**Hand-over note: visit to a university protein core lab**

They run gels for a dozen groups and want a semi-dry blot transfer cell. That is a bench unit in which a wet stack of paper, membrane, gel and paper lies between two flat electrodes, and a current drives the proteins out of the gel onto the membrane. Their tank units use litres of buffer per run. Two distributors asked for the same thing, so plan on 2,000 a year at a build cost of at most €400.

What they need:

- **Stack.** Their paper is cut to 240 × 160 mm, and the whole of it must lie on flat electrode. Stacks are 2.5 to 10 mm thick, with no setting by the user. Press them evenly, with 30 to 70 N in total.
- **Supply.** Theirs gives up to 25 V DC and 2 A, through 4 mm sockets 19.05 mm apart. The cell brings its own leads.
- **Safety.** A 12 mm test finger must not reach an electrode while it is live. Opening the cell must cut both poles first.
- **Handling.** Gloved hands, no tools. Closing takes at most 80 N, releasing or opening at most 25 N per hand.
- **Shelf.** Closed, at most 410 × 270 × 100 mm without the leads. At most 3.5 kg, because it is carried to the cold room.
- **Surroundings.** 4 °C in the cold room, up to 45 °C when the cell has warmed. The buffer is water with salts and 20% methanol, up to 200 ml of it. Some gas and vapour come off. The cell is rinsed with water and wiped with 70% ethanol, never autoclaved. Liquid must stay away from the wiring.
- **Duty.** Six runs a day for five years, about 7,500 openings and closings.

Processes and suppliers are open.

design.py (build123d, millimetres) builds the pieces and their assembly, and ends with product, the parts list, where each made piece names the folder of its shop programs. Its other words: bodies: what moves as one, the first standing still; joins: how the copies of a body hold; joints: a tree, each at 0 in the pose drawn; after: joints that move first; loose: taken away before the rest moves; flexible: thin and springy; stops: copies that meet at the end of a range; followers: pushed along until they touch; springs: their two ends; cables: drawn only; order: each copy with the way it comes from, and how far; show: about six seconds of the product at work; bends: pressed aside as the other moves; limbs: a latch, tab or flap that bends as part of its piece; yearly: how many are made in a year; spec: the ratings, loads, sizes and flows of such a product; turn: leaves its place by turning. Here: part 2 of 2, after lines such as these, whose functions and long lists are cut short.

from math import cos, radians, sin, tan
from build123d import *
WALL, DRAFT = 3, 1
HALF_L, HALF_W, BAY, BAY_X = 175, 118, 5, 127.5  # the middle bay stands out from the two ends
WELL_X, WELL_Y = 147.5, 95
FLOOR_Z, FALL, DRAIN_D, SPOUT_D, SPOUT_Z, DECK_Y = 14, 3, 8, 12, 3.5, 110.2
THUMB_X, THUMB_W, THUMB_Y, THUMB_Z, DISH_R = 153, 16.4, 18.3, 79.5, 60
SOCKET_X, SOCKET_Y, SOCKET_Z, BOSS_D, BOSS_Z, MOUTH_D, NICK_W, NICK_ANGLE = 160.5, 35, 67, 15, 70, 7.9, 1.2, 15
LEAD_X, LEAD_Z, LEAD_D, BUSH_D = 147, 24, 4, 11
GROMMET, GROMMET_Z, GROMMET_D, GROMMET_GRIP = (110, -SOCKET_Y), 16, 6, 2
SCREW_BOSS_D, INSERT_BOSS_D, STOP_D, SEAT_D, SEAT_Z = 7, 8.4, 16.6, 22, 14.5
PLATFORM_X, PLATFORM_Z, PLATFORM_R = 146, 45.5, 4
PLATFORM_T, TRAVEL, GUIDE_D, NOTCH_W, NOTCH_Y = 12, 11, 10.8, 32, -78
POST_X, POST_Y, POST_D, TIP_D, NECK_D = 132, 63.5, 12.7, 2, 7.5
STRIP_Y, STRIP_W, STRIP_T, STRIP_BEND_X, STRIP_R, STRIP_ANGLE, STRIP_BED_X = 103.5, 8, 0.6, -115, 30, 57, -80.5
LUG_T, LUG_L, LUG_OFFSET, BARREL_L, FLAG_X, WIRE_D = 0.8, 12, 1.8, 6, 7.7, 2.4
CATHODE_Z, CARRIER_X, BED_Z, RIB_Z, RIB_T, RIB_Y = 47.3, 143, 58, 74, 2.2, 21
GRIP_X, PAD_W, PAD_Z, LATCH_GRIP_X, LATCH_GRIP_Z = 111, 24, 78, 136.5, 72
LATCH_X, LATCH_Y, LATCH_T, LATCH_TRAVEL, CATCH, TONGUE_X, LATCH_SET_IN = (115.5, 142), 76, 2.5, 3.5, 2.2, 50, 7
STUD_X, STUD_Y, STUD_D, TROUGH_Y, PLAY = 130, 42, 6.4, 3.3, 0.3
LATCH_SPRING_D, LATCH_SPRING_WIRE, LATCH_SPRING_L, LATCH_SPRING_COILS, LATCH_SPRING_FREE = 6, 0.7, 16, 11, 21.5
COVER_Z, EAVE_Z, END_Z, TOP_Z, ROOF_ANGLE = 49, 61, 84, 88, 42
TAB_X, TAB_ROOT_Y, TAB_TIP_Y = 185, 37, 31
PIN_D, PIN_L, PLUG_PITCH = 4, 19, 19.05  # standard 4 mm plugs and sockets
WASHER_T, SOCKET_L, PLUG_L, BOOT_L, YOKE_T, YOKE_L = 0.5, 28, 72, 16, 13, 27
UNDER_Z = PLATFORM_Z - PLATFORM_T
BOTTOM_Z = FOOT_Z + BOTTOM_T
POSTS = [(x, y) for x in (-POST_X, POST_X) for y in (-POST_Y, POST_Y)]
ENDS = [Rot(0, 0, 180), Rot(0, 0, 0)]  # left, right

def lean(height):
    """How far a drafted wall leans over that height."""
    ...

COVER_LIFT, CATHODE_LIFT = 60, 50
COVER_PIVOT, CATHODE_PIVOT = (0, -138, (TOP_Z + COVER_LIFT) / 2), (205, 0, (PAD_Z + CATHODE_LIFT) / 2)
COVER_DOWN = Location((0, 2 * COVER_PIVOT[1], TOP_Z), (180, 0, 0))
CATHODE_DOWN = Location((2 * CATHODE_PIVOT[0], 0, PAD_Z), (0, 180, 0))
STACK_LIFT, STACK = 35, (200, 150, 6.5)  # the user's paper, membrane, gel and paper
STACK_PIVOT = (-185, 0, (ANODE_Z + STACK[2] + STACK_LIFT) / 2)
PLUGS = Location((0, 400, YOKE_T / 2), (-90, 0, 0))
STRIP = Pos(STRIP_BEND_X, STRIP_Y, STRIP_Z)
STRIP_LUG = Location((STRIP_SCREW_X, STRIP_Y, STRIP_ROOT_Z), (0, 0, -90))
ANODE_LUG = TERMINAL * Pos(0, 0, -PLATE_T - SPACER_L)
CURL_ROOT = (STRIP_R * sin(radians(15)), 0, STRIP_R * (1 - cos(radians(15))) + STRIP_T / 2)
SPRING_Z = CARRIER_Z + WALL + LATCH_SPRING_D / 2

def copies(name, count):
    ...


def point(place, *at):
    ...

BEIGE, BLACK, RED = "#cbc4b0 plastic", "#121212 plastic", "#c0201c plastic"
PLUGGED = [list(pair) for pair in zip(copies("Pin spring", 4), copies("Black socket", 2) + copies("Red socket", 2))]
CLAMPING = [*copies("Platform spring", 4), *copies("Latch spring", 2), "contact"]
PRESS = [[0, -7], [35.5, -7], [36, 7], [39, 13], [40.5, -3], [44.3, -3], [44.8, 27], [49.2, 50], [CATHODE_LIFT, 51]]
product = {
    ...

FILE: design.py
    "joints": [
        {"name": "platform", "type": "slide", "on": "base", "moves": "platform", "at": [POST_X, POST_Y, PLATFORM_Z], "axis": [0, 0, -1], "range": [0, TRAVEL]},
        {"name": "stack", "type": "turn-slide", "on": "platform", "moves": "stack", "at": STACK_PIVOT, "axis": [0, 0, -1], "about": [0, 1, 0],
         "range": {"turn": [0, 180], "slide": [0, STACK_LIFT]}, "loose": True, "after": {"stack.turn": 180}},
        # Once down, the cathode is held by its latches, and the springs lift it 0.8 against the posts' heads
        {"name": "cathode", "type": "turn-slide", "on": "base", "moves": "cathode", "at": CATHODE_PIVOT, "axis": [0, 0, -1], "about": [0, -1, 0],
         "range": {"turn": [0, 180], "slide": [0, CATHODE_LIFT]}, "loose": True, "after": {"cathode.turn": 180, "stack.turn": 180, "stack.slide": STACK_LIFT}},
        {"name": "cover", "type": "turn-slide", "on": "base", "moves": "cover", "at": COVER_PIVOT, "axis": [0, 0, -1], "about": [-1, 0, 0],
         "range": {"turn": [0, 180], "slide": [0, COVER_LIFT]}, "loose": True, "after": {"cover.turn": 180}},
        *[{"name": name, "type": "slide", "on": "cathode", "moves": name, "at": point(CATHODE_DOWN * end, STUD_X, 0, BED_Z),
           "axis": list((CATHODE_DOWN * end).x_axis.direction * -1), "range": [0, LATCH_TRAVEL]} for name, end in zip(("left latch", "right latch"), ENDS)],
    ],
    "stops": [
        {"joint": "platform", "at": 0, "between": ["Platform-1", "Guide post-1"]},
        {"joint": "platform", "at": TRAVEL, "between": ["Platform-1", "Base-1"]},
        *[{"joint": name, "at": at, "between": [latch, "Cathode carrier-1"]} for name, latch in zip(("left latch", "right latch"), copies("Latch", 2)) for at in (0, LATCH_TRAVEL)],
    ],
    "springs": [
        *[{"copy": spring, "from": ["base", [x, y, SEAT_Z]], "to": ["platform", [x, y, UNDER_Z]]} for spring, (x, y) in zip(copies("Platform spring", 4), POSTS)],
        *[{"copy": spring, "from": ["cathode", point(CATHODE_DOWN * end, GRIP_X, 0, SPRING_Z)], "to": [name, point(CATHODE_DOWN * end, GRIP_X + LATCH_SPRING_L, 0, SPRING_Z)]}
          for spring, name, end in zip(copies("Latch spring", 2), ("left latch", "right latch"), ENDS)],
    ],
    "followers": [
        {"joint": "left latch", "between": ["Latch-1", "Guide post-1"], "toward": -1},
        {"joint": "right latch", "between": ["Latch-2", "Guide post-3"], "toward": -1},
        {"joint": "contact", "between": ["contact", "Cathode plate-1"], "toward": -1},
        {"joint": "platform", "between": ["Blot stack-1", "Cathode plate-1"], "toward": -1},
    ],
    "bends": PLUGGED,
    "limbs": [{"name": "contact", "of": "Contact strip-1", "box": [[CURL_ROOT[0], -STRIP_W, 0], [STRIP_R + 5, STRIP_W, STRIP_R]], "at": point(STRIP, *CURL_ROOT), "axis": [0, 1, 0], "range": [0, 14]}],
    # Each lead ends at a rear socket; the cover's links bridge to the front ones, which feed the contact strip and the anode.
    "cables": [
        *[{"d": LEAD_D, "finish": finish, "through": [
            ["base", [side * SOCKET_X, SOCKET_Y, SOCKET_Z - SOCKET_L + 1], [0, 0.5, -1]], ["base", [side * 159, 88, LEAD_Z], [0, 1, 0]],
            ["base", [side * LEAD_X, HALF_W - 8, LEAD_Z], [0, 1, 0]], ["base", [side * LEAD_X, HALF_W + 8, LEAD_Z], [0, 1, 0]],
            *[["base", at, way] for at, way in bow], ["base", point(PLUGS, side * PLUG_PITCH / 2, 0, -BOOT_L), [0, 1, 0]]]}
          for side, finish, bow in ((-1, BLACK, [([-109, 204, 22], [1, 1.2, 0]), ([-38, 265, 14], [1, 0.8, -0.2])]),
                                    (1, RED, [([84, 202, 22], [-1, 0.9, 0]), ([20, 258, 16], [-1, 1, -0.2])]))],
        {"d": WIRE_D, "finish": BLACK, "through": [
            ["base", [-SOCKET_X, -SOCKET_Y, SOCKET_Z - SOCKET_L + 1], [0, 0.5, -1]], ["base", [-157, 10, 24], [0, 1, 0]], ["base", [-155, 55, 36], [0, 1, 0.4]], ["base", point(STRIP_LUG, LUG_L, 0, -LUG_OFFSET), [0, 1, 0]]]},
        {"d": WIRE_D, "finish": RED, "through": [
            ["base", [SOCKET_X, -SOCKET_Y, SOCKET_Z - SOCKET_L + 1], [0, 0, -1]], ["base", [WELL_X + WALL, -SOCKET_Y, BOTTOM_Z + 2], [-1, 0, 0]],
            ["base", [GROMMET[0] + 5, GROMMET[1], BOTTOM_Z + 1.6], [-1, 0, 0]], ["base", [*GROMMET, GROMMET_Z - 3.5], [0, 0, 1]], ["base", [*GROMMET, GROMMET_Z + 1.5], [0, 0, 1]],
            ["base", [GROMMET[0] - 5, GROMMET[1] - 1, GROMMET_Z + 4.5], [-1, -0.2, 0]], ["base", [65, -55, FLOOR_Z + 1], [-0.3, -1, 0]],  # slack, with a drip loop
            ["platform", point(ANODE_LUG, FLAG_X, BARREL_L / 2, -LUG_OFFSET), [0, 0, 1]]]},
    ],
    "order": [
        {"put": ["Base-1"]},
        {"put": [*copies("Post insert", 4), "Grommet-1"], "from": [0, 0, 1], "travel": 70},
        {"put": [*copies("Black socket", 2), *copies("Red socket", 2)], "from": [0, 0, 1], "travel": 45},
        {"put": ["Strip insert-1", *copies("Socket washer", 4)], "from": [0, 0, -1], "travel": 70},
        {"put": copies("Socket nut", 4), "from": [0, 0, -1], "travel": 70},
        {"put": copies("Strain relief", 2), "from": [0, 1, lean(1)], "travel": 20},
        {"put": ["Contact strip-1"], "path": [[20, 0, 0], [0, 0, 40]]},
        {"put": ["Ring lug-1"], "from": [0, 0, -1], "travel": 50},
        {"put": ["Lug washer-1"], "from": [0, 0, -1], "travel": 50},
        {"put": ["Strip screw-1"], "from": [0, 0, -1], "travel": 55},
        {"group": "anode", "steps": [
            {"put": ["Anode-1"]},
            {"put": ["Terminal screw-1"], "from": [0, -1, 0], "travel": 15},
            *[{"put": [part], "from": [0, 1, 0], "travel": 15} for part in ("Terminal spacer-1", "Flag lug-1", "Lug washer-2", "Terminal nut-1")],
            {"put": ["Platform-1"], "from": [0, 0, -1], "travel": 20},
            {"put": copies("Anode screw", 4), "from": [0, 0, 1], "travel": 20},
            {"put": copies("Anode nut", 4), "from": [0, 0, -1], "travel": 10}]},
        {"put": copies("Platform spring", 4), "from": [0, 0, 1], "travel": 70},
        {"put": ["@anode"], "from": [0, 0, 1], "travel": 60},
        {"put": copies("Guide post", 4), "from": [0, 0, 1], "travel": 70},
        {"put": ["Bottom plate-1"], "from": [0, 0, -1], "travel": 10},
        {"put": [*copies("Bottom screw", 6), *copies("Foot", 4)], "from": [0, 0, -1], "travel": 15},
        {"put": ["Plug yoke-1", "Black plug-1", "Red plug-1", *copies("Plug pin", 2)], "from": [0, 0, 1], "travel": 20},
        {"group": "cathode", "steps": [
            {"put": ["Cathode carrier-1"]},
            {"put": ["Cathode plate-1"], "from": [0, 0, 1], "travel": 10},
            {"put": copies("Cathode screw", 4), "from": [0, 0, 1], "travel": 20},
            {"put": copies("Cathode nut", 4), "from": [0, 0, -1], "travel": 25},
            {"put": copies("Latch spring", 2), "from": [0, 0, -1], "travel": 30},
            # A latch is laid on its studs beyond the free spring's end, and slid in against the spring until it drops over them
            *[{"put": [latch], "path": [[0, 0, -LATCH_T - 2 * PLAY], [side * LATCH_SET_IN, 0, 0], [0, 0, -30]]} for latch, side in zip(copies("Latch", 2), (1, -1))],
            {"put": copies("Latch washer", 4), "from": [0, 0, -1], "travel": 20},
            {"put": copies("Latch screw", 4), "from": [0, 0, -1], "travel": 25}]},
        {"put": ["Blot stack-1"], "from": [0, 0, 1], "travel": 20},
        {"put": ["@cathode"], "from": [0, 0, 1], "travel": 60},
        {"group": "cover", "steps": [
            {"put": ["Cover-1"]},
            *[{"put": copies(name, count), "from": [0, 0, 1], "travel": 40} for name, count in (("Pin insert", 4), ("Link plate", 2), ("Toothed washer", 4))],
            {"put": [*copies("Cover pin", 4), *copies("Pin spring", 4)], "from": [0, 0, 1], "travel": 40}]},
        {"put": ["@cover"], "from": [0, 0, 1], "travel": 60},
    ],
    "show": [
        {"move": {"stack.turn": 180}, "seconds": 0.8},
        {"move": {"stack.slide": STACK_LIFT}, "seconds": 0.4},
        {"move": {"cathode.turn": 180}, "seconds": 1},
        {"move": {"cathode.slide": CATHODE_LIFT}, "seconds": 1.4},
        {"move": {"cover.turn": 180}, "seconds": 1.2},
        {"move": {"cover.slide": COVER_LIFT}, "seconds": 1},
    ],
    "spec": {
        "volts": 25, "watts": 50, "grams": 3130, "range_c": [0, 50],
        "mates": [["Plug pin-1", "4 mm plug"], ["Red socket-1", "4 mm socket"]],
        "wetted": ["Anode-1", "Cathode plate-1", "Anode screw-1", "Cathode screw-1", "Terminal screw-1",
                   "Platform-1", "Guide post-1", "Platform spring-1", "Cathode carrier-1", "Base-1"],  # the last six by drips and rinsing
        "meets": ["water", "ethanol", "transfer buffer with 20% methanol"],
        "loads": [{"joint": "platform", "newtons": 80}, {"on": "Base-1", "newtons": 45, "way": [0, 0, -1], "at": [SOCKET_X, 0, THUMB_Z]}],
        "acts": [
            {"act": "lay the stack", "joint": "stack.slide", "from": 0, "to": STACK_LIFT, "grip": "Blot stack-1", "at": [2 * STACK_PIVOT[0], -STACK[1] / 2, STACK[2] / 2],
             "hold": "Base-1", "by": [], "curve": [[0, -2], [STACK_LIFT, -2]], "source": "worked"},
            {"act": "lid latch", "joint": "cathode.slide", "from": 0, "to": CATHODE_LIFT, "grip": "Cathode carrier-1", "at": point(CATHODE_DOWN, GRIP_X - PAD_W / 2, 0, PAD_Z),
             "hold": "Base-1", "by": CLAMPING, "curve": PRESS, "source": "worked"},
            {"act": "push the cover home", "joint": "cover.slide", "from": 0, "to": COVER_LIFT, "grip": "Cover-1", "at": point(COVER_DOWN, SOCKET_X, SOCKET_Y, END_Z),
             "hold": "Base-1", "by": ["leaves of the four bought spring plugs"], "curve": [[0, -4], [47, -4], [51, 26], [53, 20], [COVER_LIFT, 20]], "source": "usual for 4 mm plugs"},
            {"act": "plug into the supply", "mate": "4 mm socket", "from": 0, "to": PIN_L, "grip": "Plug yoke-1", "at": point(PLUGS, 0, 0, YOKE_L / 2),
             "hold": "power supply", "by": ["leaves of the two bought spring plugs"], "curve": [[0, 0], [6, 15], [9, 12], [PIN_L, 12]], "source": "usual for 4 mm plugs"},
            {"act": "pull the cover off", "joint": "cover.slide", "from": COVER_LIFT, "to": 0, "grip": "Cover-1", "at": point(COVER_DOWN, TAB_X - 3, -10, COVER_Z),
             "hold": "Base-1", "by": ["leaves of the four bought spring plugs"], "curve": [[COVER_LIFT, 30], [58, 28], [51, 28], [47, 4], [0, 4]], "source": "usual for 4 mm plugs"},
            {"act": "pinch a latch", "joint": "right latch", "from": 0, "to": LATCH_TRAVEL, "grip": "Latch-2", "at": point(CATHODE_DOWN, LATCH_GRIP_X, 0, LATCH_GRIP_Z - 5),
             "hold": "Cathode carrier-1", "by": ["Latch spring-2", "friction under the heads of two posts"], "curve": [[0, 16], [1.8, 18.5], [CATCH, 10], [LATCH_TRAVEL, 11.5]], "source": "worked"},
            {"act": "lift the cathode off", "joint": "cathode.slide", "from": CATHODE_LIFT, "to": 0, "grip": "Latch-2", "at": point(CATHODE_DOWN, LATCH_GRIP_X - 1.5, 0, LATCH_GRIP_Z - 4),
             "hold": "Base-1", "by": CLAMPING, "curve": [[CATHODE_LIFT, -51], [44.8, -23], [44.3, 7], [0, 7]], "source": "worked"},
        ],
    },
}
